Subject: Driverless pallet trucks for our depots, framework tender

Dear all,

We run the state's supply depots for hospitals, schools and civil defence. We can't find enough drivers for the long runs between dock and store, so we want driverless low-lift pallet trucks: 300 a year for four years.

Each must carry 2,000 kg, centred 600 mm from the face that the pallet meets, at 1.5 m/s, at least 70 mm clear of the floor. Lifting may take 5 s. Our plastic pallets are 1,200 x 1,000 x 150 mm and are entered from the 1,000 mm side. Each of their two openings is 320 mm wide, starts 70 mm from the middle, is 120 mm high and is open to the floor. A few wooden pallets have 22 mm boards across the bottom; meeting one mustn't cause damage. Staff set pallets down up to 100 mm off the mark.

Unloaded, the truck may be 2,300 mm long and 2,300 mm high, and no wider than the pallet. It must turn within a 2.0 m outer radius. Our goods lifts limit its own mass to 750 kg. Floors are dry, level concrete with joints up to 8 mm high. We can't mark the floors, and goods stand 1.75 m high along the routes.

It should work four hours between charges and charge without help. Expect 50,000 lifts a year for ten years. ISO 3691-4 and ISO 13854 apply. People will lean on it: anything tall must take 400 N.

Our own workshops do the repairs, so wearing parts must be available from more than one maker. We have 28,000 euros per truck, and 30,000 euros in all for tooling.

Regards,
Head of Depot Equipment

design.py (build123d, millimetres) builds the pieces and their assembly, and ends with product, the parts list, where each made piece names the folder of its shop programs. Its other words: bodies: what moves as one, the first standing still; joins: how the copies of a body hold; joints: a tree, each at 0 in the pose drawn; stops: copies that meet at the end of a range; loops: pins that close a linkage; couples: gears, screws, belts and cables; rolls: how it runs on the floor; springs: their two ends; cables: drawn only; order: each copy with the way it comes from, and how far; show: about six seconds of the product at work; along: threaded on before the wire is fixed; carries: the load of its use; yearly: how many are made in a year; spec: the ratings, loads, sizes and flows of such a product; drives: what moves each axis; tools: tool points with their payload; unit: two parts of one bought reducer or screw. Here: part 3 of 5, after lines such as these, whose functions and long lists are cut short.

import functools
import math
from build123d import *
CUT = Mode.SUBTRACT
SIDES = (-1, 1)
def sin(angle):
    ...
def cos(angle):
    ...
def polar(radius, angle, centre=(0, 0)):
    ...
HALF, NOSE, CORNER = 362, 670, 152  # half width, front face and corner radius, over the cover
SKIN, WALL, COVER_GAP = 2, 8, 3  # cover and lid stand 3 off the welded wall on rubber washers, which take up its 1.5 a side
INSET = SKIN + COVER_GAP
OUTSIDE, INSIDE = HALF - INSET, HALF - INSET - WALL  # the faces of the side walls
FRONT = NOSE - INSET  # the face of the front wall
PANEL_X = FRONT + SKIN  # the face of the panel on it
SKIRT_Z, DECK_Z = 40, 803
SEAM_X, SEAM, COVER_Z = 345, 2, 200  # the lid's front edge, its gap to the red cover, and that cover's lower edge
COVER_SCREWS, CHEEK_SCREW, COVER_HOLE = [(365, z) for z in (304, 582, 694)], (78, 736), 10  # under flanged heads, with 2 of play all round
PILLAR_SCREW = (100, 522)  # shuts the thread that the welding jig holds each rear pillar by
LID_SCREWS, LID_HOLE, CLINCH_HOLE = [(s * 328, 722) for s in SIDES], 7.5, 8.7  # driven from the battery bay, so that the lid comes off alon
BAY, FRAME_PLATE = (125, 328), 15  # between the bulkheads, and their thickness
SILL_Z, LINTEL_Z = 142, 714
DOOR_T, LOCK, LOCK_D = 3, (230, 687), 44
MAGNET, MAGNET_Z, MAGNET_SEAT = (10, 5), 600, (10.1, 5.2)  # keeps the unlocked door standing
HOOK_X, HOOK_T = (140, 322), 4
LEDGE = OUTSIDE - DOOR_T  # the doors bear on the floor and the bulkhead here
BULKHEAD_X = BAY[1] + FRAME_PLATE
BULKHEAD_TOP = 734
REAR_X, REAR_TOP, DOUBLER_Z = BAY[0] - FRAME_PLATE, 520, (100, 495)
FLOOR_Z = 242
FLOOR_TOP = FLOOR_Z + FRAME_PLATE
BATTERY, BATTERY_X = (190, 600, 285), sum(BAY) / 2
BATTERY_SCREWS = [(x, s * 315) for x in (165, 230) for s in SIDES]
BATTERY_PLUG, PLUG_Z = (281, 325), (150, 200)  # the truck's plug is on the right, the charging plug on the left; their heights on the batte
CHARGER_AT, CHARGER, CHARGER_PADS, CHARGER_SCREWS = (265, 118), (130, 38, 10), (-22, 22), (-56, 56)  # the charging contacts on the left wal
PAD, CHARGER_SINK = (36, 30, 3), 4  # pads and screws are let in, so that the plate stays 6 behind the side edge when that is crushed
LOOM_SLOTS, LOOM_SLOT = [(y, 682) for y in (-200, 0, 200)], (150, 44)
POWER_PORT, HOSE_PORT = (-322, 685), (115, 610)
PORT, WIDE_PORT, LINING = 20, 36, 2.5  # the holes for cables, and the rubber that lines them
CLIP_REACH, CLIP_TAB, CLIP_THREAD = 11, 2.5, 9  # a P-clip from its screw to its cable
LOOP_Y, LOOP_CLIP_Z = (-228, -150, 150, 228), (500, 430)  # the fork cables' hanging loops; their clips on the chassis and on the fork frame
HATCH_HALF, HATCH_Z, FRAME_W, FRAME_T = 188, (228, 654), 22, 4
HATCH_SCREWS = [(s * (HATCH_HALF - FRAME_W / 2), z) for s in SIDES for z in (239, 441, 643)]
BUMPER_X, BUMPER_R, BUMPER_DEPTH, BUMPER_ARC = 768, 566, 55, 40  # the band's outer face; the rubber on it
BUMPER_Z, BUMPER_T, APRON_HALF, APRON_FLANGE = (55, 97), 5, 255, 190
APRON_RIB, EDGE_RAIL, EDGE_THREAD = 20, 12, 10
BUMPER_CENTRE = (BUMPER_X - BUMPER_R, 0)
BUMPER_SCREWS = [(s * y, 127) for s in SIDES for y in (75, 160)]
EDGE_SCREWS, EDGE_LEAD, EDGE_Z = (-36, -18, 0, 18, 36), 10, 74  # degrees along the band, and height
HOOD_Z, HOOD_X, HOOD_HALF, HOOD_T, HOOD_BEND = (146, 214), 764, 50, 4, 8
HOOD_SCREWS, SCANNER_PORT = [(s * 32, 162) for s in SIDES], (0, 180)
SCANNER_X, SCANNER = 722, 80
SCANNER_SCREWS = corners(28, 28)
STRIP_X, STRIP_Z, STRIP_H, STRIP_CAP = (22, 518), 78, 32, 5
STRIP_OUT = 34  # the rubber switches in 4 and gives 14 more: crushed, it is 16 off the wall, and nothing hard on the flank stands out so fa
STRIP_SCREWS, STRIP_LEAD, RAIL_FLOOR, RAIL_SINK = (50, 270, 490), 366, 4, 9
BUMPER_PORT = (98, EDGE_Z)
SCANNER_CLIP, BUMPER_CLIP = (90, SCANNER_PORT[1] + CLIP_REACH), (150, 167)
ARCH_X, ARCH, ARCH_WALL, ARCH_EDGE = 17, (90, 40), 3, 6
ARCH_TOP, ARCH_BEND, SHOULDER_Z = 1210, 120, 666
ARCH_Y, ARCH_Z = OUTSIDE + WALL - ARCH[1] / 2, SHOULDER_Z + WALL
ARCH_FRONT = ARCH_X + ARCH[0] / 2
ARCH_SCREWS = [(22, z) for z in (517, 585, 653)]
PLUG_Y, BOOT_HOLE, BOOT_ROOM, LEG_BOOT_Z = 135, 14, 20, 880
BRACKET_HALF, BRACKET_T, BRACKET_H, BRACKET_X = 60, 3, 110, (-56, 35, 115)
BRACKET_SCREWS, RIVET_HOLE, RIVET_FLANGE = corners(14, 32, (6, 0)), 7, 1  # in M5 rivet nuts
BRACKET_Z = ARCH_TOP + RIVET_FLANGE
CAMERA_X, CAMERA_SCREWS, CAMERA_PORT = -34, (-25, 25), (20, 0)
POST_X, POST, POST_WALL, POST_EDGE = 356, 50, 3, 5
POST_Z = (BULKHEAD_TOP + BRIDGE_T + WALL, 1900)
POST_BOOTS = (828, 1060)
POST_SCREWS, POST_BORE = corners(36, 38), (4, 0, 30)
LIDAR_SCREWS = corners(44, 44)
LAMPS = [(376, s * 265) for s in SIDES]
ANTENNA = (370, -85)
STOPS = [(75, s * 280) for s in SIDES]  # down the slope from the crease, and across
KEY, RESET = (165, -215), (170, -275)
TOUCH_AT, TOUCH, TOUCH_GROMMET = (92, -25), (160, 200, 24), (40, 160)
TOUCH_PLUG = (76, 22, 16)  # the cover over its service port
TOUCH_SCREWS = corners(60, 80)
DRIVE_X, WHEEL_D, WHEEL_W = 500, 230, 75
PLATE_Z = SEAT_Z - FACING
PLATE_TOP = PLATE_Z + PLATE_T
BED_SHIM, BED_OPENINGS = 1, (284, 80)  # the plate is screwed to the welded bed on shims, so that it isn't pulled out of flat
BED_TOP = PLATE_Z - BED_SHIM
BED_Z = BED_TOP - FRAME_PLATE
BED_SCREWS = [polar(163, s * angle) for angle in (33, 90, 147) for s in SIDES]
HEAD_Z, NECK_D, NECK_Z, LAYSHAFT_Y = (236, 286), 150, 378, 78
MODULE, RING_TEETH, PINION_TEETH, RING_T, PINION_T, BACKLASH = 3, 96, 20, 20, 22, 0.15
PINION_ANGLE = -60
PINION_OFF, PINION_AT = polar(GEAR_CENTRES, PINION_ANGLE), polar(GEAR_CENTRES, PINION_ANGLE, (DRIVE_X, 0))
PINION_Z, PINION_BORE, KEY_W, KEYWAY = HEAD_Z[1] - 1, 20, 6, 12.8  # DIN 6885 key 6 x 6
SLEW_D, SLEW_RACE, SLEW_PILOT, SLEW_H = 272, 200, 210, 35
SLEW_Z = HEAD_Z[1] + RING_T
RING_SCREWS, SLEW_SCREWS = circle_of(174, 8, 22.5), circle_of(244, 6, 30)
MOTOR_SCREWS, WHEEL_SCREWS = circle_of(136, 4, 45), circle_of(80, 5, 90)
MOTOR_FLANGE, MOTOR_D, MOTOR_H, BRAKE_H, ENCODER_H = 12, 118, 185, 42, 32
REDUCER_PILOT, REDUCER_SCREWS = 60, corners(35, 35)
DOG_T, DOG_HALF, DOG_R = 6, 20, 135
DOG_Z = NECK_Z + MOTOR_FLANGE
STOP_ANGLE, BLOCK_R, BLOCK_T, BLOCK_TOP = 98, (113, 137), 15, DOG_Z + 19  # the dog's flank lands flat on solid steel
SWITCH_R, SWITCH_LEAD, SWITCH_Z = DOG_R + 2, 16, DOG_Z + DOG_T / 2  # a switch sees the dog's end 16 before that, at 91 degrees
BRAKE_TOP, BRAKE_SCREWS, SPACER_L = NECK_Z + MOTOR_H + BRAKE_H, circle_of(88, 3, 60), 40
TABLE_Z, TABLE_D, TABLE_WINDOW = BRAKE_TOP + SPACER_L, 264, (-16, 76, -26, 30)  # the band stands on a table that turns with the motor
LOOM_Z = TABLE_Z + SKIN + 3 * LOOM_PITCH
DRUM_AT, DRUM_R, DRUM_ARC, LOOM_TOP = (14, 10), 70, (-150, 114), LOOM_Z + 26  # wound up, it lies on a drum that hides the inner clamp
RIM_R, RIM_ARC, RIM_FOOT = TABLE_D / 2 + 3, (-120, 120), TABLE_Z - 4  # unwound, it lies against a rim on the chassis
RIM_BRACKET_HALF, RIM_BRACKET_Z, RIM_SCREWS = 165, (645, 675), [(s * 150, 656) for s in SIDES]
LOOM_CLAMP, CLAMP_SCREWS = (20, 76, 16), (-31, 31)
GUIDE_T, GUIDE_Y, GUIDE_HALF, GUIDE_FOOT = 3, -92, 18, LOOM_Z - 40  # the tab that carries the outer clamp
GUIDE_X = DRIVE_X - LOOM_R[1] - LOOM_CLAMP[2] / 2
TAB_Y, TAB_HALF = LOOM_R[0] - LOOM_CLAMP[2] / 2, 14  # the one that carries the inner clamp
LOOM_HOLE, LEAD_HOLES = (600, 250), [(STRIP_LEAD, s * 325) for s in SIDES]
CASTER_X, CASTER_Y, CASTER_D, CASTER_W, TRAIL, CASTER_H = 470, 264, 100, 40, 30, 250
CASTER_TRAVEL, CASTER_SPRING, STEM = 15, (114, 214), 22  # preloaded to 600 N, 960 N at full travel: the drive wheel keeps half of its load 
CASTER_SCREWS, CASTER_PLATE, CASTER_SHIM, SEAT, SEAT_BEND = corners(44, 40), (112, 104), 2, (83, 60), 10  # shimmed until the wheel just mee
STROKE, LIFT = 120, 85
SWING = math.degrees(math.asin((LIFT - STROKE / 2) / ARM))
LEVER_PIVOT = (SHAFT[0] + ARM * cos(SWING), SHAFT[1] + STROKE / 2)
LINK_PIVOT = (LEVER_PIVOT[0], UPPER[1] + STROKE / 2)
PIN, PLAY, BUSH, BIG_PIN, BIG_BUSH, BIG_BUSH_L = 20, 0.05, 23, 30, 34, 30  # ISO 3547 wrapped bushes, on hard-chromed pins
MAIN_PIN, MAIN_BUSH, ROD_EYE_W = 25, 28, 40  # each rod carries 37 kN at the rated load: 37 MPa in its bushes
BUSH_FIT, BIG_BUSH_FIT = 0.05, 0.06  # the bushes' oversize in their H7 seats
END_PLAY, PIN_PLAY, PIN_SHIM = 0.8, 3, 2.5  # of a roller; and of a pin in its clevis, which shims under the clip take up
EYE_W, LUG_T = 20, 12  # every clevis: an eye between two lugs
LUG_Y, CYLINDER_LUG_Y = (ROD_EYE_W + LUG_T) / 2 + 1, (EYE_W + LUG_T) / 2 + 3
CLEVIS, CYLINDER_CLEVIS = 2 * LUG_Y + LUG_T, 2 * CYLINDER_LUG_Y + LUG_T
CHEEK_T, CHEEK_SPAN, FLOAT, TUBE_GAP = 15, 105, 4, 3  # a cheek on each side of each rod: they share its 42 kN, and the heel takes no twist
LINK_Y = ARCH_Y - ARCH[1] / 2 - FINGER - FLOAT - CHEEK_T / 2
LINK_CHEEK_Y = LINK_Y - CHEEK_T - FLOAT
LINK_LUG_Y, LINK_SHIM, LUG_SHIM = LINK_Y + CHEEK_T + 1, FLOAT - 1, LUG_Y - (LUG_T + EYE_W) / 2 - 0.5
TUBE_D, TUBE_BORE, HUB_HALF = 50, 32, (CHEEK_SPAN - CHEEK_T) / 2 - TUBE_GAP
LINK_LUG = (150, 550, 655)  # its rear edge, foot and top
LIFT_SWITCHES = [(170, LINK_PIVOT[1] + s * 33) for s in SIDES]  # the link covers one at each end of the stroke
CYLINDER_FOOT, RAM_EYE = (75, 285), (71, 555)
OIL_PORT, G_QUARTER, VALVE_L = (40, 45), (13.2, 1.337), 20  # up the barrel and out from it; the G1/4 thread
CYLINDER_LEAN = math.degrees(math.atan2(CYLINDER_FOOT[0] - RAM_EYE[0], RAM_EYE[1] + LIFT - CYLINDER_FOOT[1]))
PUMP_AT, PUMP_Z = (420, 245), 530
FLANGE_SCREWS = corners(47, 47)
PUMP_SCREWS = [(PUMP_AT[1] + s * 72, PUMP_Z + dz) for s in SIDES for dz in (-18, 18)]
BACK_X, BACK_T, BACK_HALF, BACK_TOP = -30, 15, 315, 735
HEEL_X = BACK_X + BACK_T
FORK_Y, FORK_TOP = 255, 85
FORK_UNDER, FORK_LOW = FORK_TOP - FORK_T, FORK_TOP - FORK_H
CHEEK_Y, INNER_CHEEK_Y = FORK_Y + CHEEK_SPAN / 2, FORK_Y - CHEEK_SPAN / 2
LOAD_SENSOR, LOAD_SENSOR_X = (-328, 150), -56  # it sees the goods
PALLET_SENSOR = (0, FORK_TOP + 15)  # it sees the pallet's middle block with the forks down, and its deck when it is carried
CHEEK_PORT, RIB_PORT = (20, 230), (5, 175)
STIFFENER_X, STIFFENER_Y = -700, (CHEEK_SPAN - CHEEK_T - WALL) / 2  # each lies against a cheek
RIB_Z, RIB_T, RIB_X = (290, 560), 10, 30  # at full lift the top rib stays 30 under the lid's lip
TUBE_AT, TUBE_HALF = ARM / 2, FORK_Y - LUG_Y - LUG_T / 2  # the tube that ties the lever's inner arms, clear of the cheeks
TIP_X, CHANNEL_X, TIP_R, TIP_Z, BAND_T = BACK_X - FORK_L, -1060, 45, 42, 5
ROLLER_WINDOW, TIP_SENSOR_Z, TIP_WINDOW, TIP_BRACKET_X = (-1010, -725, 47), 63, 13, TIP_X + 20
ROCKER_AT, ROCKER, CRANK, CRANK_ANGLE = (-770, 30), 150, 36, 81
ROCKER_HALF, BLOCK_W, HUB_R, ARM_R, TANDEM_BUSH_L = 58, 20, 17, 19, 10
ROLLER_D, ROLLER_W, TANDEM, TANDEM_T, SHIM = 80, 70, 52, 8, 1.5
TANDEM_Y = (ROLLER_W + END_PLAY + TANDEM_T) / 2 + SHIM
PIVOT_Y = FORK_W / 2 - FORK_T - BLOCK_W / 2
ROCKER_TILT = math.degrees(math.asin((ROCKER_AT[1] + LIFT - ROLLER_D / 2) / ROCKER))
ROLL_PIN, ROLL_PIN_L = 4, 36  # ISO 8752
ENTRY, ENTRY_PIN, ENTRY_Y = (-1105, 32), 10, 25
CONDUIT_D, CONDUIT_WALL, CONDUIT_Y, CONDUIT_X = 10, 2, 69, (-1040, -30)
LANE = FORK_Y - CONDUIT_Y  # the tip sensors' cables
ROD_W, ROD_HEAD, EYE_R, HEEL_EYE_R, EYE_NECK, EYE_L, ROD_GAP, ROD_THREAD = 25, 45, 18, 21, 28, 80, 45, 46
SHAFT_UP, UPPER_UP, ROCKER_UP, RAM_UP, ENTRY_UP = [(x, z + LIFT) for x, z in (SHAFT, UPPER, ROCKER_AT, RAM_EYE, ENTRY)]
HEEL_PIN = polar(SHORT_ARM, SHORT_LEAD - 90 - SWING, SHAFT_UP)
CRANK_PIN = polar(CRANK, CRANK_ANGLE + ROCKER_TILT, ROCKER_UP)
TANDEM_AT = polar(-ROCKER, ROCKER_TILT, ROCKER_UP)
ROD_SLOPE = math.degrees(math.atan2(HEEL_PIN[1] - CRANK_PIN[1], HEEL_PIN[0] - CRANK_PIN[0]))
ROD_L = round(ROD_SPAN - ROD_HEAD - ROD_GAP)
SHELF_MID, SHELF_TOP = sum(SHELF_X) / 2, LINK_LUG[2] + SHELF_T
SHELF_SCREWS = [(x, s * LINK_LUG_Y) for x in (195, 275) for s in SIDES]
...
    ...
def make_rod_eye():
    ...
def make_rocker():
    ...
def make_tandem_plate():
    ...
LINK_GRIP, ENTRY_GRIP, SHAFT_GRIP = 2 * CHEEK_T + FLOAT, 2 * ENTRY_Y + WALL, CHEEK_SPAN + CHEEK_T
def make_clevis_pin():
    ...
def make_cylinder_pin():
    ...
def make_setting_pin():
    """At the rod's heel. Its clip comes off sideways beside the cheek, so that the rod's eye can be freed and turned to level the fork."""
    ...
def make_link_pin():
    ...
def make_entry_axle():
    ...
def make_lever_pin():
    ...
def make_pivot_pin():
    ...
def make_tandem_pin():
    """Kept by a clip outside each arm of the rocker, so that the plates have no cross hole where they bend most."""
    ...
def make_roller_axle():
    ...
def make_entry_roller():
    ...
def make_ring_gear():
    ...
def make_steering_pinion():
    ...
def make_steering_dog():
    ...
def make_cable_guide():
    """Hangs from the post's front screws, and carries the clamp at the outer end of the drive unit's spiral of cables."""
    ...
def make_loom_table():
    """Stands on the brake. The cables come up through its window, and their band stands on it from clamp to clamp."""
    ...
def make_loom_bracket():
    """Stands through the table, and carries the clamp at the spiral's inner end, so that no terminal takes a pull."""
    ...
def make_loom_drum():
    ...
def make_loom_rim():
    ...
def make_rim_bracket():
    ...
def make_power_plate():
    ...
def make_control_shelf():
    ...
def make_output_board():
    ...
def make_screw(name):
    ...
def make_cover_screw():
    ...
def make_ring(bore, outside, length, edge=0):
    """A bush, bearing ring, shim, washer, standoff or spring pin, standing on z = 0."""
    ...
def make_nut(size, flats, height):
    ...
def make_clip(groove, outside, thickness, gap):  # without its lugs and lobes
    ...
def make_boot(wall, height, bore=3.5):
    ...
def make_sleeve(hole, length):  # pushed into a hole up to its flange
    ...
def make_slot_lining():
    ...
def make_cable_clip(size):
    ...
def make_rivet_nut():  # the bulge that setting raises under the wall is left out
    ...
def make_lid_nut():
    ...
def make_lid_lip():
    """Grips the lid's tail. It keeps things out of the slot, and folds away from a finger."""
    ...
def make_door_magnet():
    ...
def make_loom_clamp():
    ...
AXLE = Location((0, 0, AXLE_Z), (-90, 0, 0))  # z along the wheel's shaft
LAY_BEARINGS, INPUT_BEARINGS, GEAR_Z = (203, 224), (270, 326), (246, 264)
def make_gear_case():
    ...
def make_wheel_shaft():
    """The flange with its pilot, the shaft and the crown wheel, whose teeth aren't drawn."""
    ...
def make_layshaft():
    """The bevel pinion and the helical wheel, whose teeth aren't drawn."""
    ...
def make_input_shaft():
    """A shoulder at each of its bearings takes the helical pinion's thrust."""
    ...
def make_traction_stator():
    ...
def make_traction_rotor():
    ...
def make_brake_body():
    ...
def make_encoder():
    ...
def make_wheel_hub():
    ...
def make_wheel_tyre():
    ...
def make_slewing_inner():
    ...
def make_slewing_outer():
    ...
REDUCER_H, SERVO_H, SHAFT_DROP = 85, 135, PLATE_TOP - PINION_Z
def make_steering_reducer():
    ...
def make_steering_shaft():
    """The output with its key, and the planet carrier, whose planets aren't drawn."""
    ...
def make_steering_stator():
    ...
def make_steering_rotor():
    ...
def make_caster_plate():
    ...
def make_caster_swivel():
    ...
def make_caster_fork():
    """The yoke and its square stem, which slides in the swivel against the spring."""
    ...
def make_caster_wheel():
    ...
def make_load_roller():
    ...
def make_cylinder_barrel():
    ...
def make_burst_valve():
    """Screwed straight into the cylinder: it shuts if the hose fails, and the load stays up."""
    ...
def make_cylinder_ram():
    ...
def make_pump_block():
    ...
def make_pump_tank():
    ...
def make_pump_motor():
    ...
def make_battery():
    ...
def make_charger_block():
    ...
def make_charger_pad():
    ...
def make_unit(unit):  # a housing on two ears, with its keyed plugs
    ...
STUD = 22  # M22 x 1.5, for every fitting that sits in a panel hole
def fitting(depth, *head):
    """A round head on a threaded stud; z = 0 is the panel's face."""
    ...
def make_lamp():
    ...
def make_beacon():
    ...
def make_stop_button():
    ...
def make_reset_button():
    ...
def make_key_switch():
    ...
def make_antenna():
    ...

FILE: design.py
def make_door_lock():
    """The barrel, under a dished bezel whose rim is the door's grip."""
    r = LOCK_D / 2
    with BuildPart() as part:
        add(fitting(DOOR_T + 14.8, (r, 0), (r, 2), (r - 2, 5), (r - 5, 5), (r - 9, 2), (0, 2)))
        spun((0, -DOOR_T - 15), (7, -DOOR_T - 15), (7, 0), (8.5, 0), (8.5, 2), (0, 2), mode=CUT)
    return part.part


def make_lock_plug():
    with BuildPart() as part:
        spun((0, -DOOR_T - 15), (6.95, -DOOR_T - 15), (6.95, 0.05), (8.4, 0.05), (8.4, 2), (0, 2))
        block(-1, 1, -5, 5, -2, 2, CUT)
        block(-4, 4, -4, 4, -DOOR_T - 17.5, -DOOR_T - 15)  # the tongue's square
        drill(5, (0, 0, -DOOR_T - 17.5), (0, 0, 1), 10)
    return part.part


def make_lock_tongue():
    """Turns wholly behind the wall. The lintel itself keeps the shut door from being lifted off its hooks."""
    inner, behind, reach = -DOOR_T - 18, -WALL - 0.5, LINTEL_Z - LOCK[1] + 13
    with BuildPart() as part:
        with BuildSketch(Plane.YZ):
            outline((-10, inner), (12, inner), (21, behind - 3), (reach, behind - 3), (reach, behind), (20, behind), (11, inner + 3), (-10, inner + 3))
        extrude(amount=10, both=True)
        fillet(part.edges().filter_by(Axis.Z).group_by(Axis.Y)[-1], 8)
        block(-4.05, 4.05, -4.05, 4.05, inner, inner + 3, CUT)
    return part.part


def make_sensor(length):
    """An M12 x 1 barrel that looks along +z."""
    with BuildPart() as part:
        spun((0, -length), (4.5, -length), (4.5, 6 - length), (6, 6 - length), (6, -0.6), (5.4, 0), (0, 0))
    return part.part


def make_touch_panel():
    with BuildPart() as part:
        with BuildSketch():
            RectangleRounded(*TOUCH[:2], 8)
        extrude(amount=TOUCH[2])
        chamfer(part.edges().group_by(Axis.Z)[-1], 2)
        block(-61.5, 61.5, -85.5, 85.5, TOUCH[2] - 1.5, TOUCH[2], CUT)
        length, width, height = TOUCH_PLUG
        block(-length / 2, length / 2, -TOUCH[1] / 2 - width, -TOUCH[1] / 2, 4, 4 + height)
        fillet(part.edges().filter_by(Axis.Z).group_by(Axis.Y)[0], 4)
        for x, y in TOUCH_SCREWS:
            drill(4, (x, y, 0), (0, 0, 1), 11)
    return part.part


def make_touch_glass():
    with BuildPart() as part:
        block(-60, 60, -84, 84, TOUCH[2] - 1.5, TOUCH[2])
    return part.part


def scanner_plan():
    outline(*[(x * SCANNER / 2, y * SCANNER / 2, r) for x, y, r in ((-1, -1, 4), (1, -1, 14), (1, 1, 14), (-1, 1, 4))])


def make_scanner():
    """Hung from z = 0: the plug unit, the optics under the housing, and their guard plate with a screw in each flank."""
    with BuildPart() as part:
        with BuildSketch():
            scanner_plan()
        extrude(amount=-26)
        block(-SCANNER / 2, -22, 4 - SCANNER / 2, SCANNER / 2 - 4, -68, -26)
        spun((0, -62), (31, -62), (37, -38), (25, -38), (25, -26), (0, -26))
        with BuildSketch(Plane.XY.offset(-62)):
            scanner_plan()
        extrude(amount=-6)
        for s in SIDES:
            boss(5.5, (-10, s * SCANNER / 2, -65), (0, s, 0), 2)
        for x, y in SCANNER_SCREWS:
            drill(4, (x, y, 0), (0, 0, -1), 10)
    return part.part


def make_scanner_housing():
    with BuildPart() as part:
        with BuildSketch(Plane.XY.offset(-26)):
            scanner_plan()
            patch(-SCANNER / 2, -22, -SCANNER / 2, SCANNER / 2, mode=CUT)
            Circle(25, mode=CUT)
        extrude(amount=-12)
    return part.part


def make_lidar():
    with BuildPart() as part:
        with BuildSketch():
            RectangleRounded(108, 108, 10)
        extrude(amount=58)
        spun((0, 58), (50, 58), (44, 104), (50, 104), (50, 118, 5), (0, 118))
        for x, y in LIDAR_SCREWS:
            drill(8, (x, y, 0), (0, 0, 1), 16)
    return part.part


def make_camera():
    with BuildPart() as part:
        with BuildSketch(Plane.YZ):
            patch(-45, 45, 0, 26, 8)
        extrude(amount=20, both=True)
        for y in (-28, 0, 28):
            drill(12, (-20, y, 13), (1, 0, 0), 2)
        for y in CAMERA_SCREWS:
            drill(4, (0, y, 0), (0, 0, 1), 10)
    return part.part


def make_bumper_rail():
    with BuildPart() as part:
        with BuildSketch(Plane.XZ.rotated((0, 0, -BUMPER_ARC))):
            patch(BUMPER_R, BUMPER_R + EDGE_RAIL, EDGE_Z - 14, EDGE_Z + 14)
        revolve(axis=Axis.Z, revolution_arc=2 * BUMPER_ARC)
        for angle in EDGE_SCREWS:
            drill(5, (*polar(BUMPER_R - 1, angle), EDGE_Z), (cos(angle), sin(angle), 0), EDGE_THREAD + 1)
    return part.part


def make_bumper_rubber():
    (low, top), r, mid = BUMPER_Z, BUMPER_R, EDGE_Z
    with BuildPart() as part:
        with BuildSketch(Plane.XZ.rotated((0, 0, -BUMPER_ARC))):
            outline((r, low), (r + BUMPER_DEPTH, low, 18), (r + BUMPER_DEPTH, top, 18), (r, top), (r, mid + 14), (r + EDGE_RAIL, mid + 14), (r + EDGE_RAIL, mid - 14), (r, mid - 14))
        revolve(axis=Axis.Z, revolution_arc=2 * BUMPER_ARC)
    return part.part


EDGE_FOOT = [(12.9, RAIL_FLOOR), (12.9, 8), (8.9, 8)]  # half of what lies in the rail


def make_side_edge():
    half = [*EDGE_FOOT, (8.9, 11), (10, 14), (10, STRIP_OUT, 9)]
    with BuildPart() as part:  # its hollow and its contact strips are left out
        with BuildSketch(Plane.YZ.offset(STRIP_X[0] + STRIP_CAP)):
            outline(*half, *[(-p[0], *p[1:]) for p in reversed(half)])
        extrude(amount=STRIP_X[1] - STRIP_X[0] - 2 * STRIP_CAP)
    return part.part


def make_rail_cap():
    half = [*EDGE_FOOT, (8.9, 10), (15, 10), (15, 14, 2)]
    with BuildPart() as part:
        with BuildSketch(Plane.YZ):
            outline(*half, *[(-p[0], *p[1:]) for p in reversed(half)])
        extrude(amount=STRIP_CAP)
    return part.part


# The load

def make_pallet():
    length, width, height = PALLET
    with BuildPart() as part:
        with BuildSketch():
            RectangleRounded(length, width, 20)
        extrude(amount=height)
        for s in SIDES:
            block(-length, length, s * 70, s * (width / 2 - 110), 0, height - PALLET_DECK, CUT)
        with BuildSketch(Plane.XZ):
            for s in SIDES:
                outline((s * 80, height - PALLET_DECK), (s * 80, 30), (s * 92, 18), (s * 393, 18), (s * 405, 30), (s * 405, height - PALLET_DECK))
        extrude(amount=width, both=True, mode=CUT)
    return part.part


def make_carton():
    with BuildPart() as part:
        Box(*CARTON, align=(Align.CENTER, Align.CENTER, Align.MIN))
        fillet(part.edges(), 4)
    return part.part


# Where the pieces sit

X, Y, Z, BACK, NEAR, DOWN = (1, 0, 0), (0, 1, 0), (0, 0, 1), (-1, 0, 0), (0, -1, 0), (0, 0, -1)
FLIP, RAISED = Rot(180, 0, 0), Pos(0, 0, LIFT)
FORKS = [s * FORK_Y for s in SIDES]
DRIVE, MOTOR, REDUCER = Pos(DRIVE_X, 0, 0), Location((DRIVE_X, 0, NECK_Z), (0, 0, 180)), Pos(*PINION_AT, PLATE_TOP)
MESHED = Rot(0, 0, (PINION_ANGLE + 180 - 180 / PINION_TEETH) % (360 / PINION_TEETH))
CASTERS = [Pos(CASTER_X, s * CASTER_Y, 0) for s in SIDES]
LOCKS = [Location(Plane((LOCK[0], s * OUTSIDE, LOCK[1]), (-s, 0, 0), (0, s, 0))) for s in SIDES]
STRIPS = [Location(Plane((0, s * OUTSIDE, STRIP_Z), X, (0, s, 0))) for s in SIDES]
ROCKERS = [side(y, ROCKER_UP, ROCKER_TILT) for y in FORKS]
RODS = [side(y, CRANK_PIN, ROD_SLOPE) for y in FORKS]
ROLLERS = [side(y, (TANDEM_AT[0] + s * TANDEM, TANDEM_AT[1])) for y in FORKS for s in SIDES]
BEARINGS = [roller * flip * Pos(0, 0, ROLLER_W / 2 - 14) for roller in ROLLERS for flip in (Location(), FLIP)]
CLEVISES, HEELS = [[Location(Plane((x, s * (FORK_Y - CLEVIS / 2), z), (-s, 0, 0), (0, s, 0))) for x, z in pins for s in SIDES] for pins in ((CRANK_PIN, LEVER_PIVOT), (HEEL_PIN,))]

CYLINDER_PINS = [facing((x, -CYLINDER_CLEVIS / 2, z), Y) for x, z in (CYLINDER_FOOT, RAM_UP)]
LINK_BUSHES = [facing((x, s * (LINK_Y - CHEEK_T / 2), z), (0, s, 0)) for x, z in (UPPER_UP, LINK_PIVOT) for s in SIDES]
LINK_PINS = [at * Pos(0, 0, CHEEK_T) * FLIP for at in LINK_BUSHES[:2]] + [at * Pos(0, 0, -LINK_SHIM) for at in LINK_BUSHES[2:]]
LEVER_PINS = [facing((SHAFT_UP[0], s * (FORK_Y - SHAFT_GRIP / 2), SHAFT_UP[1]), (0, s, 0)) for s in SIDES]
PIN_ENDS = [at * Pos(0, 0, grip) for pins, grip in ((CYLINDER_PINS, CYLINDER_CLEVIS), (LINK_PINS, LINK_GRIP)) for at in pins]
TANDEM_ENDS = [facing((TANDEM_AT[0], y + s * ROCKER_HALF, TANDEM_AT[1]), (0, s, 0)) for y in FORKS for s in SIDES]
ROD_BUSHES = [side(y, at) * Pos(0, 0, -ROD_EYE_W / 2) for at in (CRANK_PIN, HEEL_PIN) for y in FORKS]
ROCKER_ENDS = [rocker * flip for rocker in ROCKERS for flip in (Location(), FLIP)]
BUSHES = [side(y, LEVER_PIVOT) * Pos(0, 0, -EYE_W / 2) for y in FORKS] + [at * Pos(0, 0, ROCKER_HALF - EYE_W) for at in ROCKER_ENDS]
HUB_ENDS = [facing((SHAFT_UP[0], y + s * HUB_HALF, SHAFT_UP[1]), (0, s, 0)) for y in FORKS for s in SIDES]
TUBE_SHIMS = [at * Pos(0, 0, TUBE_GAP - PIN_SHIM) for at in HUB_ENDS[:2]] + [at * Pos(0, 0, SHAFT_GRIP) for at in LEVER_PINS]
ROLL_PINS = [roller * facing((0, -ROLL_PIN_L / 2, s * TANDEM_Y), Y) for roller in ROLLERS for s in SIDES]
ROLL_PINS += [side(y, ROCKER_UP) * facing((-ROLL_PIN_L / 2, 0, PIVOT_Y), X) for y in FORKS]
ENTRY_AXLES = [side(y + ENTRY_GRIP / 2, ENTRY_UP) for y in FORKS]
BEACON_PLATE = Pos(sum(BRACKET_X[1:]) / 2, 0, BRACKET_Z + BRACKET_H)
ON_DECK = [Pos(*at, DECK_Z) for at in (*LAMPS, ANTENNA)] + [slope(at) for at in (*STOPS, KEY, RESET)]
RING_NUTS = [at * Pos(0, 0, -SKIN) for at in ON_DECK] + [at * Pos(0, 0, -DOOR_T) for at in LOCKS] + [BEACON_PLATE]
BOOTS = [facing((ARCH_FRONT, ARCH_Y, LEG_BOOT_Z), X)] + [facing((POST_X - POST / 2, 0, z), BACK) for z in POST_BOOTS]
BOOTS += [Pos(*CAMERA_PORT, ARCH_TOP)]
SLEEVES = [facing((FRONT - WALL, *at), BACK) for at in (SCANNER_PORT, BUMPER_PORT)] + [Pos(*at, BED_TOP) for at in LEAD_HOLES]
SLEEVES += [Pos(RIB_PORT[0], s * RIB_PORT[1], LIFT + RIB_Z[0] + RIB_T) for s in SIDES]
SLEEVES += [facing((CHEEK_PORT[0], CHEEK_T / 2 - y, CHEEK_PORT[1] + LIFT), Y) for y in (CHEEK_Y, INNER_CHEEK_Y)]
CHARGER_SEAT = Location(Plane((CHARGER_AT[0], OUTSIDE, CHARGER_AT[1]), X, Y))
SLEEVES += [CHARGER_SEAT * Pos(x, 0, -WALL) * FLIP for x in CHARGER_PADS]
WIDE_SLEEVES = [facing((BAY[1], *at), BACK) for at in (POWER_PORT, HOSE_PORT)] + [Pos(*LOOM_HOLE, BED_TOP), Pos(*BATTERY_PLUG, FLOOR_TOP)]
COVER_HOLES = [facing((x, s * OUTSIDE, z), (0, s, 0)) for holes in (COVER_SCREWS, [CHEEK_SCREW]) for s in SIDES for x, z in holes]
LOOM_CLAMPS = [Location(Plane((DRIVE_X, TAB_Y, LOOM_Z), X, Y)), Location(Plane((GUIDE_X, GUIDE_Y, LOOM_Z), Y, X))]
CHASSIS_CLIPS = [Location(Plane((REAR_X, y + CLIP_REACH, LOOP_CLIP_Z[0]), NEAR, BACK)) for y in LOOP_Y]
FORK_CLIPS = [Location(Plane((HEEL_X, y - CLIP_REACH, LOOP_CLIP_Z[1] + LIFT), Y, X)) for y in LOOP_Y]
FRONT_CLIPS = [Location(Plane((FRONT - WALL, *at), DOWN, BACK)) for at in (BUMPER_CLIP, SCANNER_CLIP)]
CLIPS = CHASSIS_CLIPS + FORK_CLIPS + FRONT_CLIPS
AT_STOPS = {s: DRIVE * Rot(0, 0, s * STOP_ANGLE) for s in SIDES}
SWITCH_POSTS = [at * across(SWITCH_R) * Pos(s * (DOG_HALF - SWITCH_LEAD), 0) for s, at in AT_STOPS.items()]
SWITCHES = [at * Pos(0, SWITCH_Z, 0.5) * FLIP for at in SWITCH_POSTS]
SWITCHES += [facing((x, s * (LINK_LUG_Y - CHEEK_T / 2 + 0.5), z), (0, -s, 0)) for s, (x, z) in zip(SIDES, LIFT_SWITCHES)]
SWITCH_NUTS = [at * Pos(0, 0, 0.5 - plate) * FLIP for at, plate in zip(SWITCHES, (WALL, WALL, CHEEK_T, CHEEK_T))]
SWITCH_L, SENSOR_L = 35, 45
TIP_SENSORS = [facing((TIP_X + 2, y, TIP_SENSOR_Z + LIFT), BACK) for y in FORKS]
TIP_NUTS = [facing((TIP_BRACKET_X + WALL, y, TIP_SENSOR_Z + LIFT), X) for y in FORKS]
HEEL_SENSORS, HEEL_NUTS = [[facing((x, y, z + LIFT), BACK) for y, z in (LOAD_SENSOR, PALLET_SENSOR)] for x in (LOAD_SENSOR_X, BACK_X)]
BARREL_AT = side(0, CYLINDER_FOOT, CYLINDER_LEAN)
VALVE_AT = BARREL_AT * Pos(0, OIL_PORT[0], -OIL_PORT[1]) * FLIP
PUMP, SCANNER_AT = Pos(*PUMP_AT, PUMP_Z), Pos(SCANNER_X, 0, HOOD_Z[1] - HOOD_T)
BOARD_AT = Pos(SHELF_MID, BOARD_Y, LINK_LUG[2] + STANDOFF)
CARTONS = [Pos(PALLET_X - 6 + i * (CARTON[0] + 3), s * (CARTON[1] / 2 + 2), PALLET_Z + PALLET[2] + k * CARTON[2]) for k in (0, 1) for i in (-1, 0, 1) for s in SIDES]


def copies(piece, places):
    return [place * piece for place in places]


def screws(name, places):
    return copies(make_screw(name), places)


if __name__ == "__main__":
    assembly = Compound(children=[
        Location() * make_chassis_wall(),  # Chassis wall-1
        *screws("Pillar screw", [facing((PILLAR_SCREW[0], s * OUTSIDE, PILLAR_SCREW[1]), (0, s, 0)) for s in SIDES]),  # Pillar screw
        Pos(0, 0, BED_Z) * make_drive_bed(),  # Drive bed-1
        *copies(make_ring(10.5, 25, BED_SHIM), [DRIVE * Pos(*at, BED_TOP) for at in BED_SCREWS]),  # Bed shim
        DRIVE * Pos(0, 0, PLATE_Z) * make_drive_plate(),  # Drive plate-1
        *screws("Bed screw", [DRIVE * Pos(*at, PLATE_TOP) for at in BED_SCREWS]),  # Bed screw
        across(BAY[1]) * make_mid_bulkhead(),  # Mid bulkhead-1
        across(REAR_X) * make_rear_bulkhead(),  # Rear bulkhead-1
        across(BAY[1]) * make_cross_member(),  # Cross member-1
        *copies(make_pillar_doubler(), [side(s * (INSIDE - FRAME_PLATE / 2)) for s in SIDES]),  # Pillar doubler
        Pos(0, 0, FLOOR_Z) * make_battery_floor(),  # Battery floor-1
        *copies(make_lever_lug(), [side(y, LEVER_PIVOT) for y in FORKS]),  # Lever lug
        *copies(make_link_lug(), [side(s * LINK_LUG_Y) for s in SIDES]),  # Link lug
        *copies(make_cylinder_lug(), [side(s * CYLINDER_LUG_Y, CYLINDER_FOOT) for s in SIDES]),  # Cylinder lug
        *copies(make_stop_block(), [at * side(s * (DOG_HALF + BLOCK_T / 2)) for s, at in AT_STOPS.items()]),  # Stop block
        *copies(make_switch_post(), SWITCH_POSTS),  # Switch post
        *copies(make_caster_seat(), [at * Pos(0, 0, CASTER_H + CASTER_SHIM) for at in CASTERS]),  # Caster seat
        Pos(POST_X, 0, BULKHEAD_TOP) * make_mast_bridge(),  # Mast bridge-1
        *copies(make_mast_gusset(), [side(s * 54, (BULKHEAD_X, BULKHEAD_TOP)) for s in SIDES]),  # Mast gusset
        *copies(make_door(), [side(s * (OUTSIDE - DOOR_T / 2)) for s in SIDES]),  # Door
        *copies(make_door_hook(), [Location(Plane((x, s * LEDGE, SILL_Z), (0, -s, 0), (-s, 0, 0))) for s in SIDES for x in HOOK_X]),  # Door hook
        *copies(make_door_magnet(), [facing((BAY[1] + FRAME_PLATE / 2, s * (LEDGE - MAGNET_SEAT[1]), MAGNET_Z), (0, s, 0)) for s in SIDES]),  # Door magnet
        *copies(make_door_lock(), LOCKS),  # Door lock
        *copies(make_lock_plug(), LOCKS),  # Lock plug
        *copies(make_lock_tongue(), LOCKS),  # Lock tongue
        *screws("Tongue screw", [at * Pos(0, 0, -DOOR_T - 18) * FLIP for at in LOCKS]),  # Tongue screw
        Location() * make_cover_wrap(),  # Cover wrap-1
        Location() * make_cover_deck(),  # Cover deck-1
        *copies(make_cover_screw(), [at * Pos(0, 0, INSET) for at in COVER_HOLES]),  # Cover screw
        *copies(make_ring(6.4, 22, COVER_GAP), COVER_HOLES),  # Cover washer
        Location() * make_lid_deck(),  # Lid deck-1
        *copies(make_lid_cheek(), [side(s * (HALF - SKIN / 2)) for s in SIDES]),  # Lid cheek
        Location() * make_lid_lip(),  # Lid lip-1
        *copies(make_lid_nut(), [across(SEAM_X) * Pos(at) for at in LID_SCREWS]),  # Lid nut
        *screws("Lid screw", [across(BAY[1]) * Pos(at) * FLIP for at in LID_SCREWS]),  # Lid screw
        across(FRONT) * make_front_panel(),  # Front panel-1
        across(PANEL_X) * make_hatch(),  # Hatch-1
        across(PANEL_X + SKIN) * make_hatch_frame(),  # Hatch frame-1
        *screws("Hatch screw", [across(PANEL_X + SKIN + FRAME_T) * Pos(at) for at in HATCH_SCREWS]),  # Hatch screw
        Location() * make_bumper_apron(),  # Bumper apron-1
        Pos(BUMPER_CENTRE) * make_bumper_band(),  # Bumper band-1
        Pos(BUMPER_CENTRE) * make_bumper_rail(),  # Bumper rail-1
        Pos(BUMPER_CENTRE) * make_bumper_rubber(),  # Bumper rubber-1
        *screws("Edge screw", [on_bumper(angle, BUMPER_R - BUMPER_T) for angle in EDGE_SCREWS]),  # Edge screw
        *screws("Bumper screw", [across(FRONT + BUMPER_T) * Pos(at) for at in BUMPER_SCREWS]),  # Bumper screw
        Location() * make_scanner_hood(),  # Scanner hood-1
        *screws("Hood screw", [across(PANEL_X + HOOD_T) * Pos(at) for at in HOOD_SCREWS]),  # Hood screw
        SCANNER_AT * make_scanner(),  # Scanner-1
        SCANNER_AT * make_scanner_housing(),  # Scanner housing-1
        *screws("Scanner screw", [SCANNER_AT * Pos(*at, HOOD_T) for at in SCANNER_SCREWS]),  # Scanner screw
        *copies(make_side_rail(), STRIPS),  # Side rail
        *copies(make_side_edge(), STRIPS),  # Side edge
        *copies(make_rail_cap(), [at * Pos(x, 0) for x in (STRIP_X[0], STRIP_X[1] - STRIP_CAP) for at in STRIPS]),  # Rail cap
        *screws("Rail screw", [at * Pos(x, 0, RAIL_FLOOR) for at in STRIPS for x in STRIP_SCREWS]),  # Rail screw
        CHARGER_SEAT * make_charger_block(),  # Charger block-1
        *copies(make_charger_pad(), [CHARGER_SEAT * Pos(x, 0, CHARGER[2] - PAD[2]) for x in CHARGER_PADS]),  # Charger pad
        *screws("Charger screw", [CHARGER_SEAT * Pos(x, 0, CHARGER[2] - CHARGER_SINK) for x in CHARGER_SCREWS]),  # Charger screw
        Pos(ARCH_X, 0, 0) * make_arch(),  # Arch-1
        *copies(make_arch_cap(), [Location((ARCH_X, s * OUTSIDE, SHOULDER_Z), (0, 0, 90 - 90 * s)) for s in SIDES]),  # Arch cap
        *copies(make_arch_foot(), [side(s * (OUTSIDE + WALL / 2)) for s in SIDES]),  # Arch foot
        *screws("Arch screw", [facing((x, s * (OUTSIDE + WALL), z), (0, s, 0)) for s in SIDES for x, z in ARCH_SCREWS]),  # Arch screw
        *copies(make_rivet_nut(), [Pos(*at, ARCH_TOP) for at in BRACKET_SCREWS]),  # Rivet nut
        Pos(0, 0, BRACKET_Z) * make_arch_bracket(),  # Arch bracket-1
        BEACON_PLATE * make_beacon_plate(),  # Beacon plate-1
        BEACON_PLATE * Pos(0, 0, BRACKET_T) * make_beacon(),  # Beacon-1
        *screws("Bracket screw", [Pos(*at, BRACKET_Z + BRACKET_T) for at in BRACKET_SCREWS]),  # Bracket screw
        Pos(CAMERA_X, 0, BRACKET_Z + BRACKET_T) * make_camera(),  # Camera-1
        *screws("Camera screw", [Pos(CAMERA_X, y, BRACKET_Z) * FLIP for y in CAMERA_SCREWS]),  # Camera screw
        Pos(POST_X, 0, POST_Z[0]) * make_post(),  # Post-1
        Pos(POST_X, 0, POST_Z[0] - WALL) * make_post_foot(),  # Post foot-1
        Pos(POST_X, 0, POST_Z[1]) * make_post_head(),  # Post head-1
        *screws("Post screw", [Pos(POST_X + x, y, POST_Z[0] + GUIDE_T * (x > 0)) for x, y in POST_SCREWS]),  # Post screw
        Location() * make_cable_guide(),  # Cable guide-1
        *copies(make_ring(4.3, 10, SPACER_L), [DRIVE * Pos(*at, BRAKE_TOP) for at in BRAKE_SCREWS]),  # Table spacer
        DRIVE * Pos(0, 0, TABLE_Z) * make_loom_table(),  # Loom table-1
        DRIVE * Pos(*DRUM_AT, TABLE_Z + SKIN) * make_loom_drum(),  # Loom drum-1
        LOOM_CLAMPS[0] * Pos(0, 0, -GUIDE_T) * make_loom_bracket(),  # Loom bracket-1
        *screws("Brake screw", [DRIVE * Pos(*at, TABLE_Z + SKIN) for at in BRAKE_SCREWS]),  # Brake screw
        DRIVE * Pos(0, 0, RIM_FOOT) * make_loom_rim(),  # Loom rim-1
        Location() * make_rim_bracket(),  # Rim bracket-1
        *screws("Rim screw", [facing((FRONT - WALL - GUIDE_T, *at), BACK) for at in RIM_SCREWS]),  # Rim screw
        *copies(make_loom_clamp(), LOOM_CLAMPS),  # Loom clamp
        *screws("Clamp screw", [at * Pos(0, v, LOOM_CLAMP[2]) for at in LOOM_CLAMPS for v in CLAMP_SCREWS]),  # Clamp screw
        Pos(POST_X, 0, POST_Z[1] + WALL) * make_lidar(),  # Lidar-1
        *screws("Lidar screw", [Pos(POST_X + x, y, POST_Z[1]) * FLIP for x, y in LIDAR_SCREWS]),  # Lidar screw
        *copies(make_boot(ARCH_WALL, 8), BOOTS),  # Cable boot
        *copies(make_boot(ARCH_WALL, 20, 0), [facing((ARCH_FRONT, s * PLUG_Y, ARCH_TOP - ARCH[1] / 2), X) for s in SIDES]),  # Blanking plug
        slope(TOUCH_GROMMET) * make_boot(SKIN, 8),  # Deck grommet-1
        *copies(make_sleeve(PORT, 14), SLEEVES),  # Cable sleeve
        *copies(make_sleeve(WIDE_PORT, 20), WIDE_SLEEVES),  # Wide sleeve
        *copies(make_slot_lining(), [Location(Plane((BAY[1], *at), Y, BACK)) for at in LOOM_SLOTS]),  # Slot lining
        *copies(make_cable_clip(4), CLIPS[:-1]),  # Cable clip
        CLIPS[-1] * make_cable_clip(6),  # Wide clip-1
        *screws("Clip screw", [at * Pos(0, 0, CLIP_TAB) for at in CLIPS]),  # Clip screw
        *copies(make_lamp(), ON_DECK[:2]),  # Lamp
        ON_DECK[2] * make_antenna(),  # Antenna-1
        *copies(make_stop_button(), ON_DECK[3:5]),  # Stop button
        ON_DECK[5] * make_key_switch(),  # Key switch-1
        ON_DECK[6] * make_reset_button(),  # Reset button-1
        *copies(make_nut(STUD, 26, 4), [at * FLIP for at in RING_NUTS]),  # Ring nut
        slope(TOUCH_AT) * make_touch_panel(),  # Touch panel-1
        slope(TOUCH_AT) * make_touch_glass(),  # Touch glass-1
        *screws("Touch panel screw", [slope(TOUCH_AT, -SKIN) * Pos(at) * FLIP for at in TOUCH_SCREWS]),  # Touch panel screw
        DRIVE * make_gear_case(),  # Gear case-1
        DRIVE * AXLE * make_wheel_shaft(),  # Wheel shaft-1
        DRIVE * AXLE * Pos(0, 0, 39) * make_ring(30.1, 50, 7),  # Shaft seal-1
        DRIVE * AXLE * Pos(0, 0, 46) * make_ring(30.1, 62, 16.9, 1),  # Inner taper bearing-1
        DRIVE * AXLE * Pos(0, 0, 107.1) * make_ring(25.1, 52, 15, 1),  # Outer taper bearing-1
        DRIVE * Pos(0, LAYSHAFT_Y) * make_layshaft(),  # Layshaft-1
        *copies(make_ring(20.1, 42, 15, 0.6), [DRIVE * Pos(0, LAYSHAFT_Y, z + 0.1) for z in LAY_BEARINGS]),  # Layshaft bearing
        DRIVE * Rot(0, 0, 180) * make_input_shaft(),  # Input shaft-1
        *copies(make_ring(20.1, 47, 13.9, 0.6), [DRIVE * Pos(0, 0, z) for z in INPUT_BEARINGS]),  # Input bearing
        DRIVE * AXLE * make_wheel_hub(),  # Wheel hub-1
        DRIVE * AXLE * make_wheel_tyre(),  # Wheel tyre-1
        *screws("Wheel bolt", [DRIVE * AXLE * Pos(*at, 10) * FLIP for at in WHEEL_SCREWS]),  # Wheel bolt
        DRIVE * Pos(0, 0, HEAD_Z[1]) * make_ring_gear(),  # Ring gear-1
        DRIVE * Pos(0, 0, SLEW_Z) * make_slewing_inner(),  # Slewing inner ring-1
        DRIVE * Pos(0, 0, SLEW_Z) * make_slewing_outer(),  # Slewing outer ring-1
        *screws("Ring screw", [DRIVE * Pos(*at, SLEW_Z + SLEW_H) for at in RING_SCREWS]),  # Ring screw
        *screws("Slewing screw", [DRIVE * Pos(*at, PLATE_TOP) for at in SLEW_SCREWS]),  # Slewing screw
        MOTOR * make_traction_stator(),  # Traction stator-1
        MOTOR * make_traction_rotor(),  # Traction rotor-1
        MOTOR * Pos(0, 0, MOTOR_H) * make_brake_body(),  # Brake body-1
        MOTOR * Pos(0, 0, MOTOR_H + 0.3) * make_ring(20, 86, 11.7),  # Brake disc-1
        MOTOR * Pos(0, 0, MOTOR_H + BRAKE_H) * make_encoder(),  # Traction encoder-1
        DRIVE * Pos(0, 0, DOG_Z) * make_steering_dog(),  # Steering dog-1
        *screws("Motor screw", [MOTOR * Pos(x, y, MOTOR_FLANGE + DOG_T * (x < 0)) for x, y in MOTOR_SCREWS]),  # Motor screw
        REDUCER * make_steering_reducer(),  # Steering reducer-1
        REDUCER * MESHED * make_steering_shaft(),  # Steering shaft-1
        REDUCER * Pos(0, 0, REDUCER_H) * make_steering_stator(),  # Steering stator-1
        REDUCER * Pos(0, 0, REDUCER_H) * make_steering_rotor(),  # Steering rotor-1
        *screws("Reducer screw", [REDUCER * Pos(*at, 10) for at in REDUCER_SCREWS]),  # Reducer screw
        Pos(*PINION_AT, PINION_Z) * MESHED * make_steering_pinion(),  # Steering pinion-1
        Pos(*PINION_AT, PINION_Z - 3) * make_ring(6.4, 28, 3),  # Pinion washer-1
        Pos(*PINION_AT, PINION_Z - 3) * FLIP * make_screw("Pinion screw"),  # Pinion screw-1
        *copies(make_sensor(SWITCH_L), SWITCHES),  # Limit switch
        *copies(make_nut(12, 18, 6), [*SWITCH_NUTS, *HEEL_NUTS, *TIP_NUTS]),  # Sensor nut
        *copies(make_caster_shim(), [at * Pos(0, 0, CASTER_H) for at in CASTERS]),  # Caster shim
        *copies(make_caster_plate(), CASTERS),  # Caster plate
        *copies(make_caster_swivel(), CASTERS),  # Caster swivel
        *copies(make_ring(42, 54, CASTER_SPRING[1] - CASTER_SPRING[0]), [at * Pos(0, 0, CASTER_SPRING[0]) for at in CASTERS]),  # Caster spring
        *copies(make_caster_fork(), CASTERS),  # Caster fork
        *copies(make_caster_wheel(), [at * side(0, (-TRAIL, CASTER_D / 2)) for at in CASTERS]),  # Caster wheel
        *screws("Caster screw", [at * Pos(*hole, CASTER_H - 6) * FLIP for at in CASTERS for hole in CASTER_SCREWS]),  # Caster screw
        *copies(make_fork(), [Pos(0, y, LIFT) for y in FORKS]),  # Fork
        *copies(make_tip_plate(), [Pos(0, y, LIFT + FORK_UNDER) for y in FORKS]),  # Tip plate
        *copies(make_tip_band(), [Pos(0, y, LIFT + TIP_Z) for y in FORKS]),  # Tip band
        *copies(make_sensor_bracket(), [Pos(0, y, LIFT) * across(TIP_BRACKET_X) for y in FORKS]),  # Sensor bracket
        *copies(make_entry_lug(), [side(y + s * ENTRY_Y, ENTRY_UP) for y in FORKS for s in SIDES]),  # Entry lug
        *copies(make_pivot_block(), [side(y + s * PIVOT_Y, ROCKER_UP) for y in FORKS for s in SIDES]),  # Pivot block
        *copies(make_fork_stiffener(), [RAISED * side(y + s * STIFFENER_Y) for y in FORKS for s in SIDES]),  # Fork stiffener
        *copies(make_conduit(), [facing((CONDUIT_X[0], s * LANE, LIFT + FORK_UNDER - CONDUIT_D / 2), X) for s in SIDES]),  # Conduit
        RAISED * across(BACK_X) * make_back_plate(),  # Back plate-1

        *copies(make_pallet_stop(), [RAISED * side(y) for y in FORKS]),  # Pallet stop
        *copies(make_fork_cheek(), [RAISED * side(s * CHEEK_Y) for s in SIDES]),  # Fork cheek
        *copies(make_inner_cheek(), [RAISED * side(s * INNER_CHEEK_Y) for s in SIDES]),  # Inner cheek
        *copies(make_link_cheek(), [RAISED * side(s * LINK_CHEEK_Y) for s in SIDES]),  # Link cheek
        Pos(0, 0, LIFT + RIB_Z[0]) * make_cross_rib(),  # Cross rib-1
        Pos(0, 0, LIFT + RIB_Z[1]) * make_top_rib(),  # Top rib-1
        *copies(make_ram_carrier(), [RAISED * side(s * CYLINDER_LUG_Y) for s in SIDES]),  # Ram carrier
        *copies(make_sensor(SENSOR_L), TIP_SENSORS),  # Tip sensor
        HEEL_SENSORS[0] * make_sensor(SENSOR_L),  # Load sensor-1
        HEEL_SENSORS[1] * make_sensor(SENSOR_L),  # Pallet sensor-1
        *copies(make_entry_roller(), [side(y, ENTRY_UP) for y in FORKS]),  # Entry roller
        *copies(make_entry_axle(), ENTRY_AXLES),  # Entry axle
        *copies(make_clip(8, 16, 1, 6.5), [at * Pos(0, 0, ENTRY_GRIP + END_PLAY + 0.02) for at in ENTRY_AXLES]),  # Entry clip
        side(0, polar(TUBE_AT, -SWING, SHAFT_UP)) * make_lever_tube(),  # Lever tube-1
        *copies(make_lever_hub(), [side(y, SHAFT_UP) for y in FORKS]),  # Lever hub
        *copies(make_lever_arm(), [side(y + s * LUG_Y, SHAFT_UP, -SWING) for y in FORKS for s in SIDES]),  # Lever arm
        *copies(make_ring(BIG_PIN, BIG_BUSH + BIG_BUSH_FIT, BIG_BUSH_L, 0.5), [at * FLIP for at in HUB_ENDS]),  # Lever bush
        *copies(make_ring(BIG_PIN + 0.1, 42, PIN_SHIM), TUBE_SHIMS),  # Tube shim
        *copies(make_ring(MAIN_PIN + 0.1, 35, LUG_SHIM), [facing((LEVER_PIVOT[0], FORKS[0] + s * (EYE_W / 2 + 0.5), LEVER_PIVOT[1]), (0, s, 0)) for s in SIDES]),  # Lug shim
        *copies(make_lever_pin(), LEVER_PINS),  # Lever pin
        *copies(make_clip(28.6, 36, 1.5, 5), [at * Pos(0, 0, SHAFT_GRIP + PIN_PLAY + 0.05) for at in LEVER_PINS]),  # Shaft circlip
        *copies(make_upper_link(), [side(s * LINK_Y, UPPER_UP, -SWING) for s in SIDES]),  # Upper link
        *copies(make_ring(PIN, BUSH + BUSH_FIT, CHEEK_T, 0.4), LINK_BUSHES),  # Link bush
        *copies(make_ring(PIN + 0.1, 28, LINK_SHIM), [at * Pos(0, 0, CHEEK_T + FLOAT - LINK_SHIM) for at in LINK_PINS[:2]] + LINK_PINS[2:]),  # Link shim
        *copies(make_link_pin(), LINK_PINS),  # Link pin
        *copies(make_clevis_pin(), CLEVISES),  # Clevis pin
        *copies(make_clip(23.9, 30, 1.2, 4), [at * Pos(0, 0, CLEVIS + PIN_PLAY + 0.05) for at in CLEVISES]),  # Clevis circlip
        *copies(make_ring(MAIN_PIN + 0.1, 35, PIN_SHIM), [at * Pos(0, 0, CLEVIS) for at in CLEVISES + HEELS]),  # Clevis shim
        *copies(make_cylinder_pin(), CYLINDER_PINS),  # Cylinder pin
        *copies(make_ring(PIN + 0.1, 28, PIN_SHIM), PIN_ENDS + [at * Pos(0, 0, PIN_PLAY - PIN_SHIM) for at in TANDEM_ENDS]),  # Pin shim
        *copies(make_clip(19, 25, 1.2, 4), [at * Pos(0, 0, PIN_PLAY + 0.05) for at in PIN_ENDS + TANDEM_ENDS]),  # Circlip
        *copies(make_setting_pin(), HEELS),  # Setting pin
        *copies(make_clip(19, 37, 1.75, 15.9), [at * Pos(0, 0, CLEVIS + PIN_PLAY + 0.02) for at in HEELS]),  # Setting clip
        *copies(make_ring(MAIN_PIN, MAIN_BUSH + BUSH_FIT, EYE_W, 0.4), BUSHES),  # Bush
        *copies(make_ring(MAIN_PIN, MAIN_BUSH + BUSH_FIT, ROD_EYE_W, 0.4), ROD_BUSHES),  # Rod bush
        *copies(make_ring(PIN, BUSH + BUSH_FIT, TANDEM_BUSH_L, 0.4), [at * Pos(-ROCKER, 0, ROCKER_HALF - (LUG_T + TANDEM_BUSH_L) / 2) for at in ROCKER_ENDS]),  # Tandem bush
        *copies(make_rod_head(), RODS),  # Rod head
        *copies(make_push_rod(), [at * facing((ROD_HEAD, 0, 0), X) for at in RODS]),  # Push rod
        *copies(make_nut(16, 24, 8), [at * facing((ROD_HEAD + ROD_L, 0, 0), X) for at in RODS]),  # Rod nut
        *copies(make_rod_eye(), [side(y, HEEL_PIN, ROD_SLOPE + 180) for y in FORKS]),  # Rod eye
        *copies(make_rocker(), ROCKERS),  # Rocker
        *copies(make_pivot_pin(), [side(y, ROCKER_UP, 90) for y in FORKS]),  # Pivot pin
        *copies(make_tandem_pin(), [side(y, TANDEM_AT) for y in FORKS]),  # Tandem pin
        *copies(make_tandem_plate(), [side(y + s * TANDEM_Y, TANDEM_AT) for y in FORKS for s in SIDES]),  # Tandem plate
        *copies(make_roller_axle(), ROLLERS),  # Roller axle
        *copies(make_load_roller(), ROLLERS),  # Load roller
        *copies(make_ring(20, 28.6, 14), BEARINGS),  # Roller bearing inner
        *copies(make_ring(28.7, 47, 14, 0.3), BEARINGS),  # Roller bearing outer
        *copies(make_ring(20.1, 28, SHIM), [at * Pos(0, 0, 14) for at in BEARINGS]),  # Roller shim
        *copies(make_ring(2.4, ROLL_PIN, ROLL_PIN_L, 0.4), ROLL_PINS),  # Spring pin
        BARREL_AT * make_cylinder_barrel(),  # Cylinder barrel-1
        VALVE_AT * make_burst_valve(),  # Burst valve-1
        side(0, RAM_UP, CYLINDER_LEAN) * make_cylinder_ram(),  # Cylinder ram-1
        *copies(make_ring(PIN, BUSH + BUSH_FIT, EYE_W, 0.4), [side(EYE_W / 2, at) for at in (CYLINDER_FOOT, RAM_UP)]),  # Cylinder bush
        PUMP * make_pump_block(),  # Pump block-1
        PUMP * make_pump_tank(),  # Pump tank-1
        PUMP * make_pump_motor(),  # Pump motor-1
        *screws("Flange screw", [PUMP * flip * Pos(*at, 38) for flip in (Location(), FLIP) for at in FLANGE_SCREWS]),  # Flange screw
        *screws("Pump screw", [across(BULKHEAD_X + 8) * Pos(at) for at in PUMP_SCREWS]),  # Pump screw
        Pos(BATTERY_X, 0, FLOOR_TOP) * make_battery(),  # Battery-1
        *screws("Battery screw", [Pos(*at, FLOOR_TOP + 4) for at in BATTERY_SCREWS]),  # Battery screw
        across(BULKHEAD_X) * make_power_plate(),  # Power plate-1
        *screws("Plate screw", [across(BULKHEAD_X + POWER_T) * Pos(at) for at in POWER_SCREWS]),  # Plate screw
        seat_of("Traction drive") * make_unit("Traction drive"),  # Traction drive-1
        seat_of("Steering drive") * make_unit("Steering drive"),  # Steering drive-1
        seat_of("Contactor") * make_unit("Contactor"),  # Contactor-1
        seat_of("Fuse holder") * make_unit("Fuse holder"),  # Fuse holder-1
        seat_of("Return bar") * make_unit("Return bar"),  # Return bar-1
        seat_of("Steering fuse") * make_unit("Steering fuse"),  # Steering fuse-1
        seat_of("Pump fuse") * make_unit("Pump fuse"),  # Pump fuse-1
        seat_of("Precharge") * make_unit("Precharge"),  # Precharge-1
        *screws("Drive screw", [seat_of(unit) * Pos(*at, EAR_T) for unit in ON_PLATE | ON_BULKHEAD for at in ears_of(unit)]),  # Drive screw
        Pos(0, 0, LINK_LUG[2]) * make_control_shelf(),  # Control shelf-1
        *screws("Shelf screw", [Pos(*at, SHELF_TOP) for at in SHELF_SCREWS]),  # Shelf screw
        seat_of("Computer") * make_unit("Computer"),  # Computer-1
        seat_of("Safety controller") * make_unit("Safety controller"),  # Safety controller-1
        seat_of("Converter") * make_unit("Converter"),  # Converter-1
        seat_of("Radio") * make_unit("Radio"),  # Radio-1
        *screws("Unit screw", [seat_of(unit) * Pos(*at, EAR_T) for unit in ON_SHELF for at in ears_of(unit)]),  # Unit screw
        BOARD_AT * make_output_board(),  # Output board-1
        *copies(make_ring(3, 4.2, STANDOFF), [BOARD_AT * Pos(*at, -STANDOFF) for at in BOARD_SCREWS]),  # Standoff
        *screws("Board screw", [BOARD_AT * Pos(*at, BOARD_T) for at in BOARD_SCREWS]),  # Board screw
        Pos(PALLET_X, 0, PALLET_Z) * make_pallet(),  # Pallet-1
        *copies(make_carton(), CARTONS),  # Carton
    ])


# Pieces

BLACK, RED, WHITE, ZINC = "#17181a paint", "#d8340f paint", "#e4e0d6 paint", "zinc steel"
S235, S355, DC01, CRMO = "mild steel S235", "structural steel S355", "steel DC01", "alloy steel 42CrMo4"
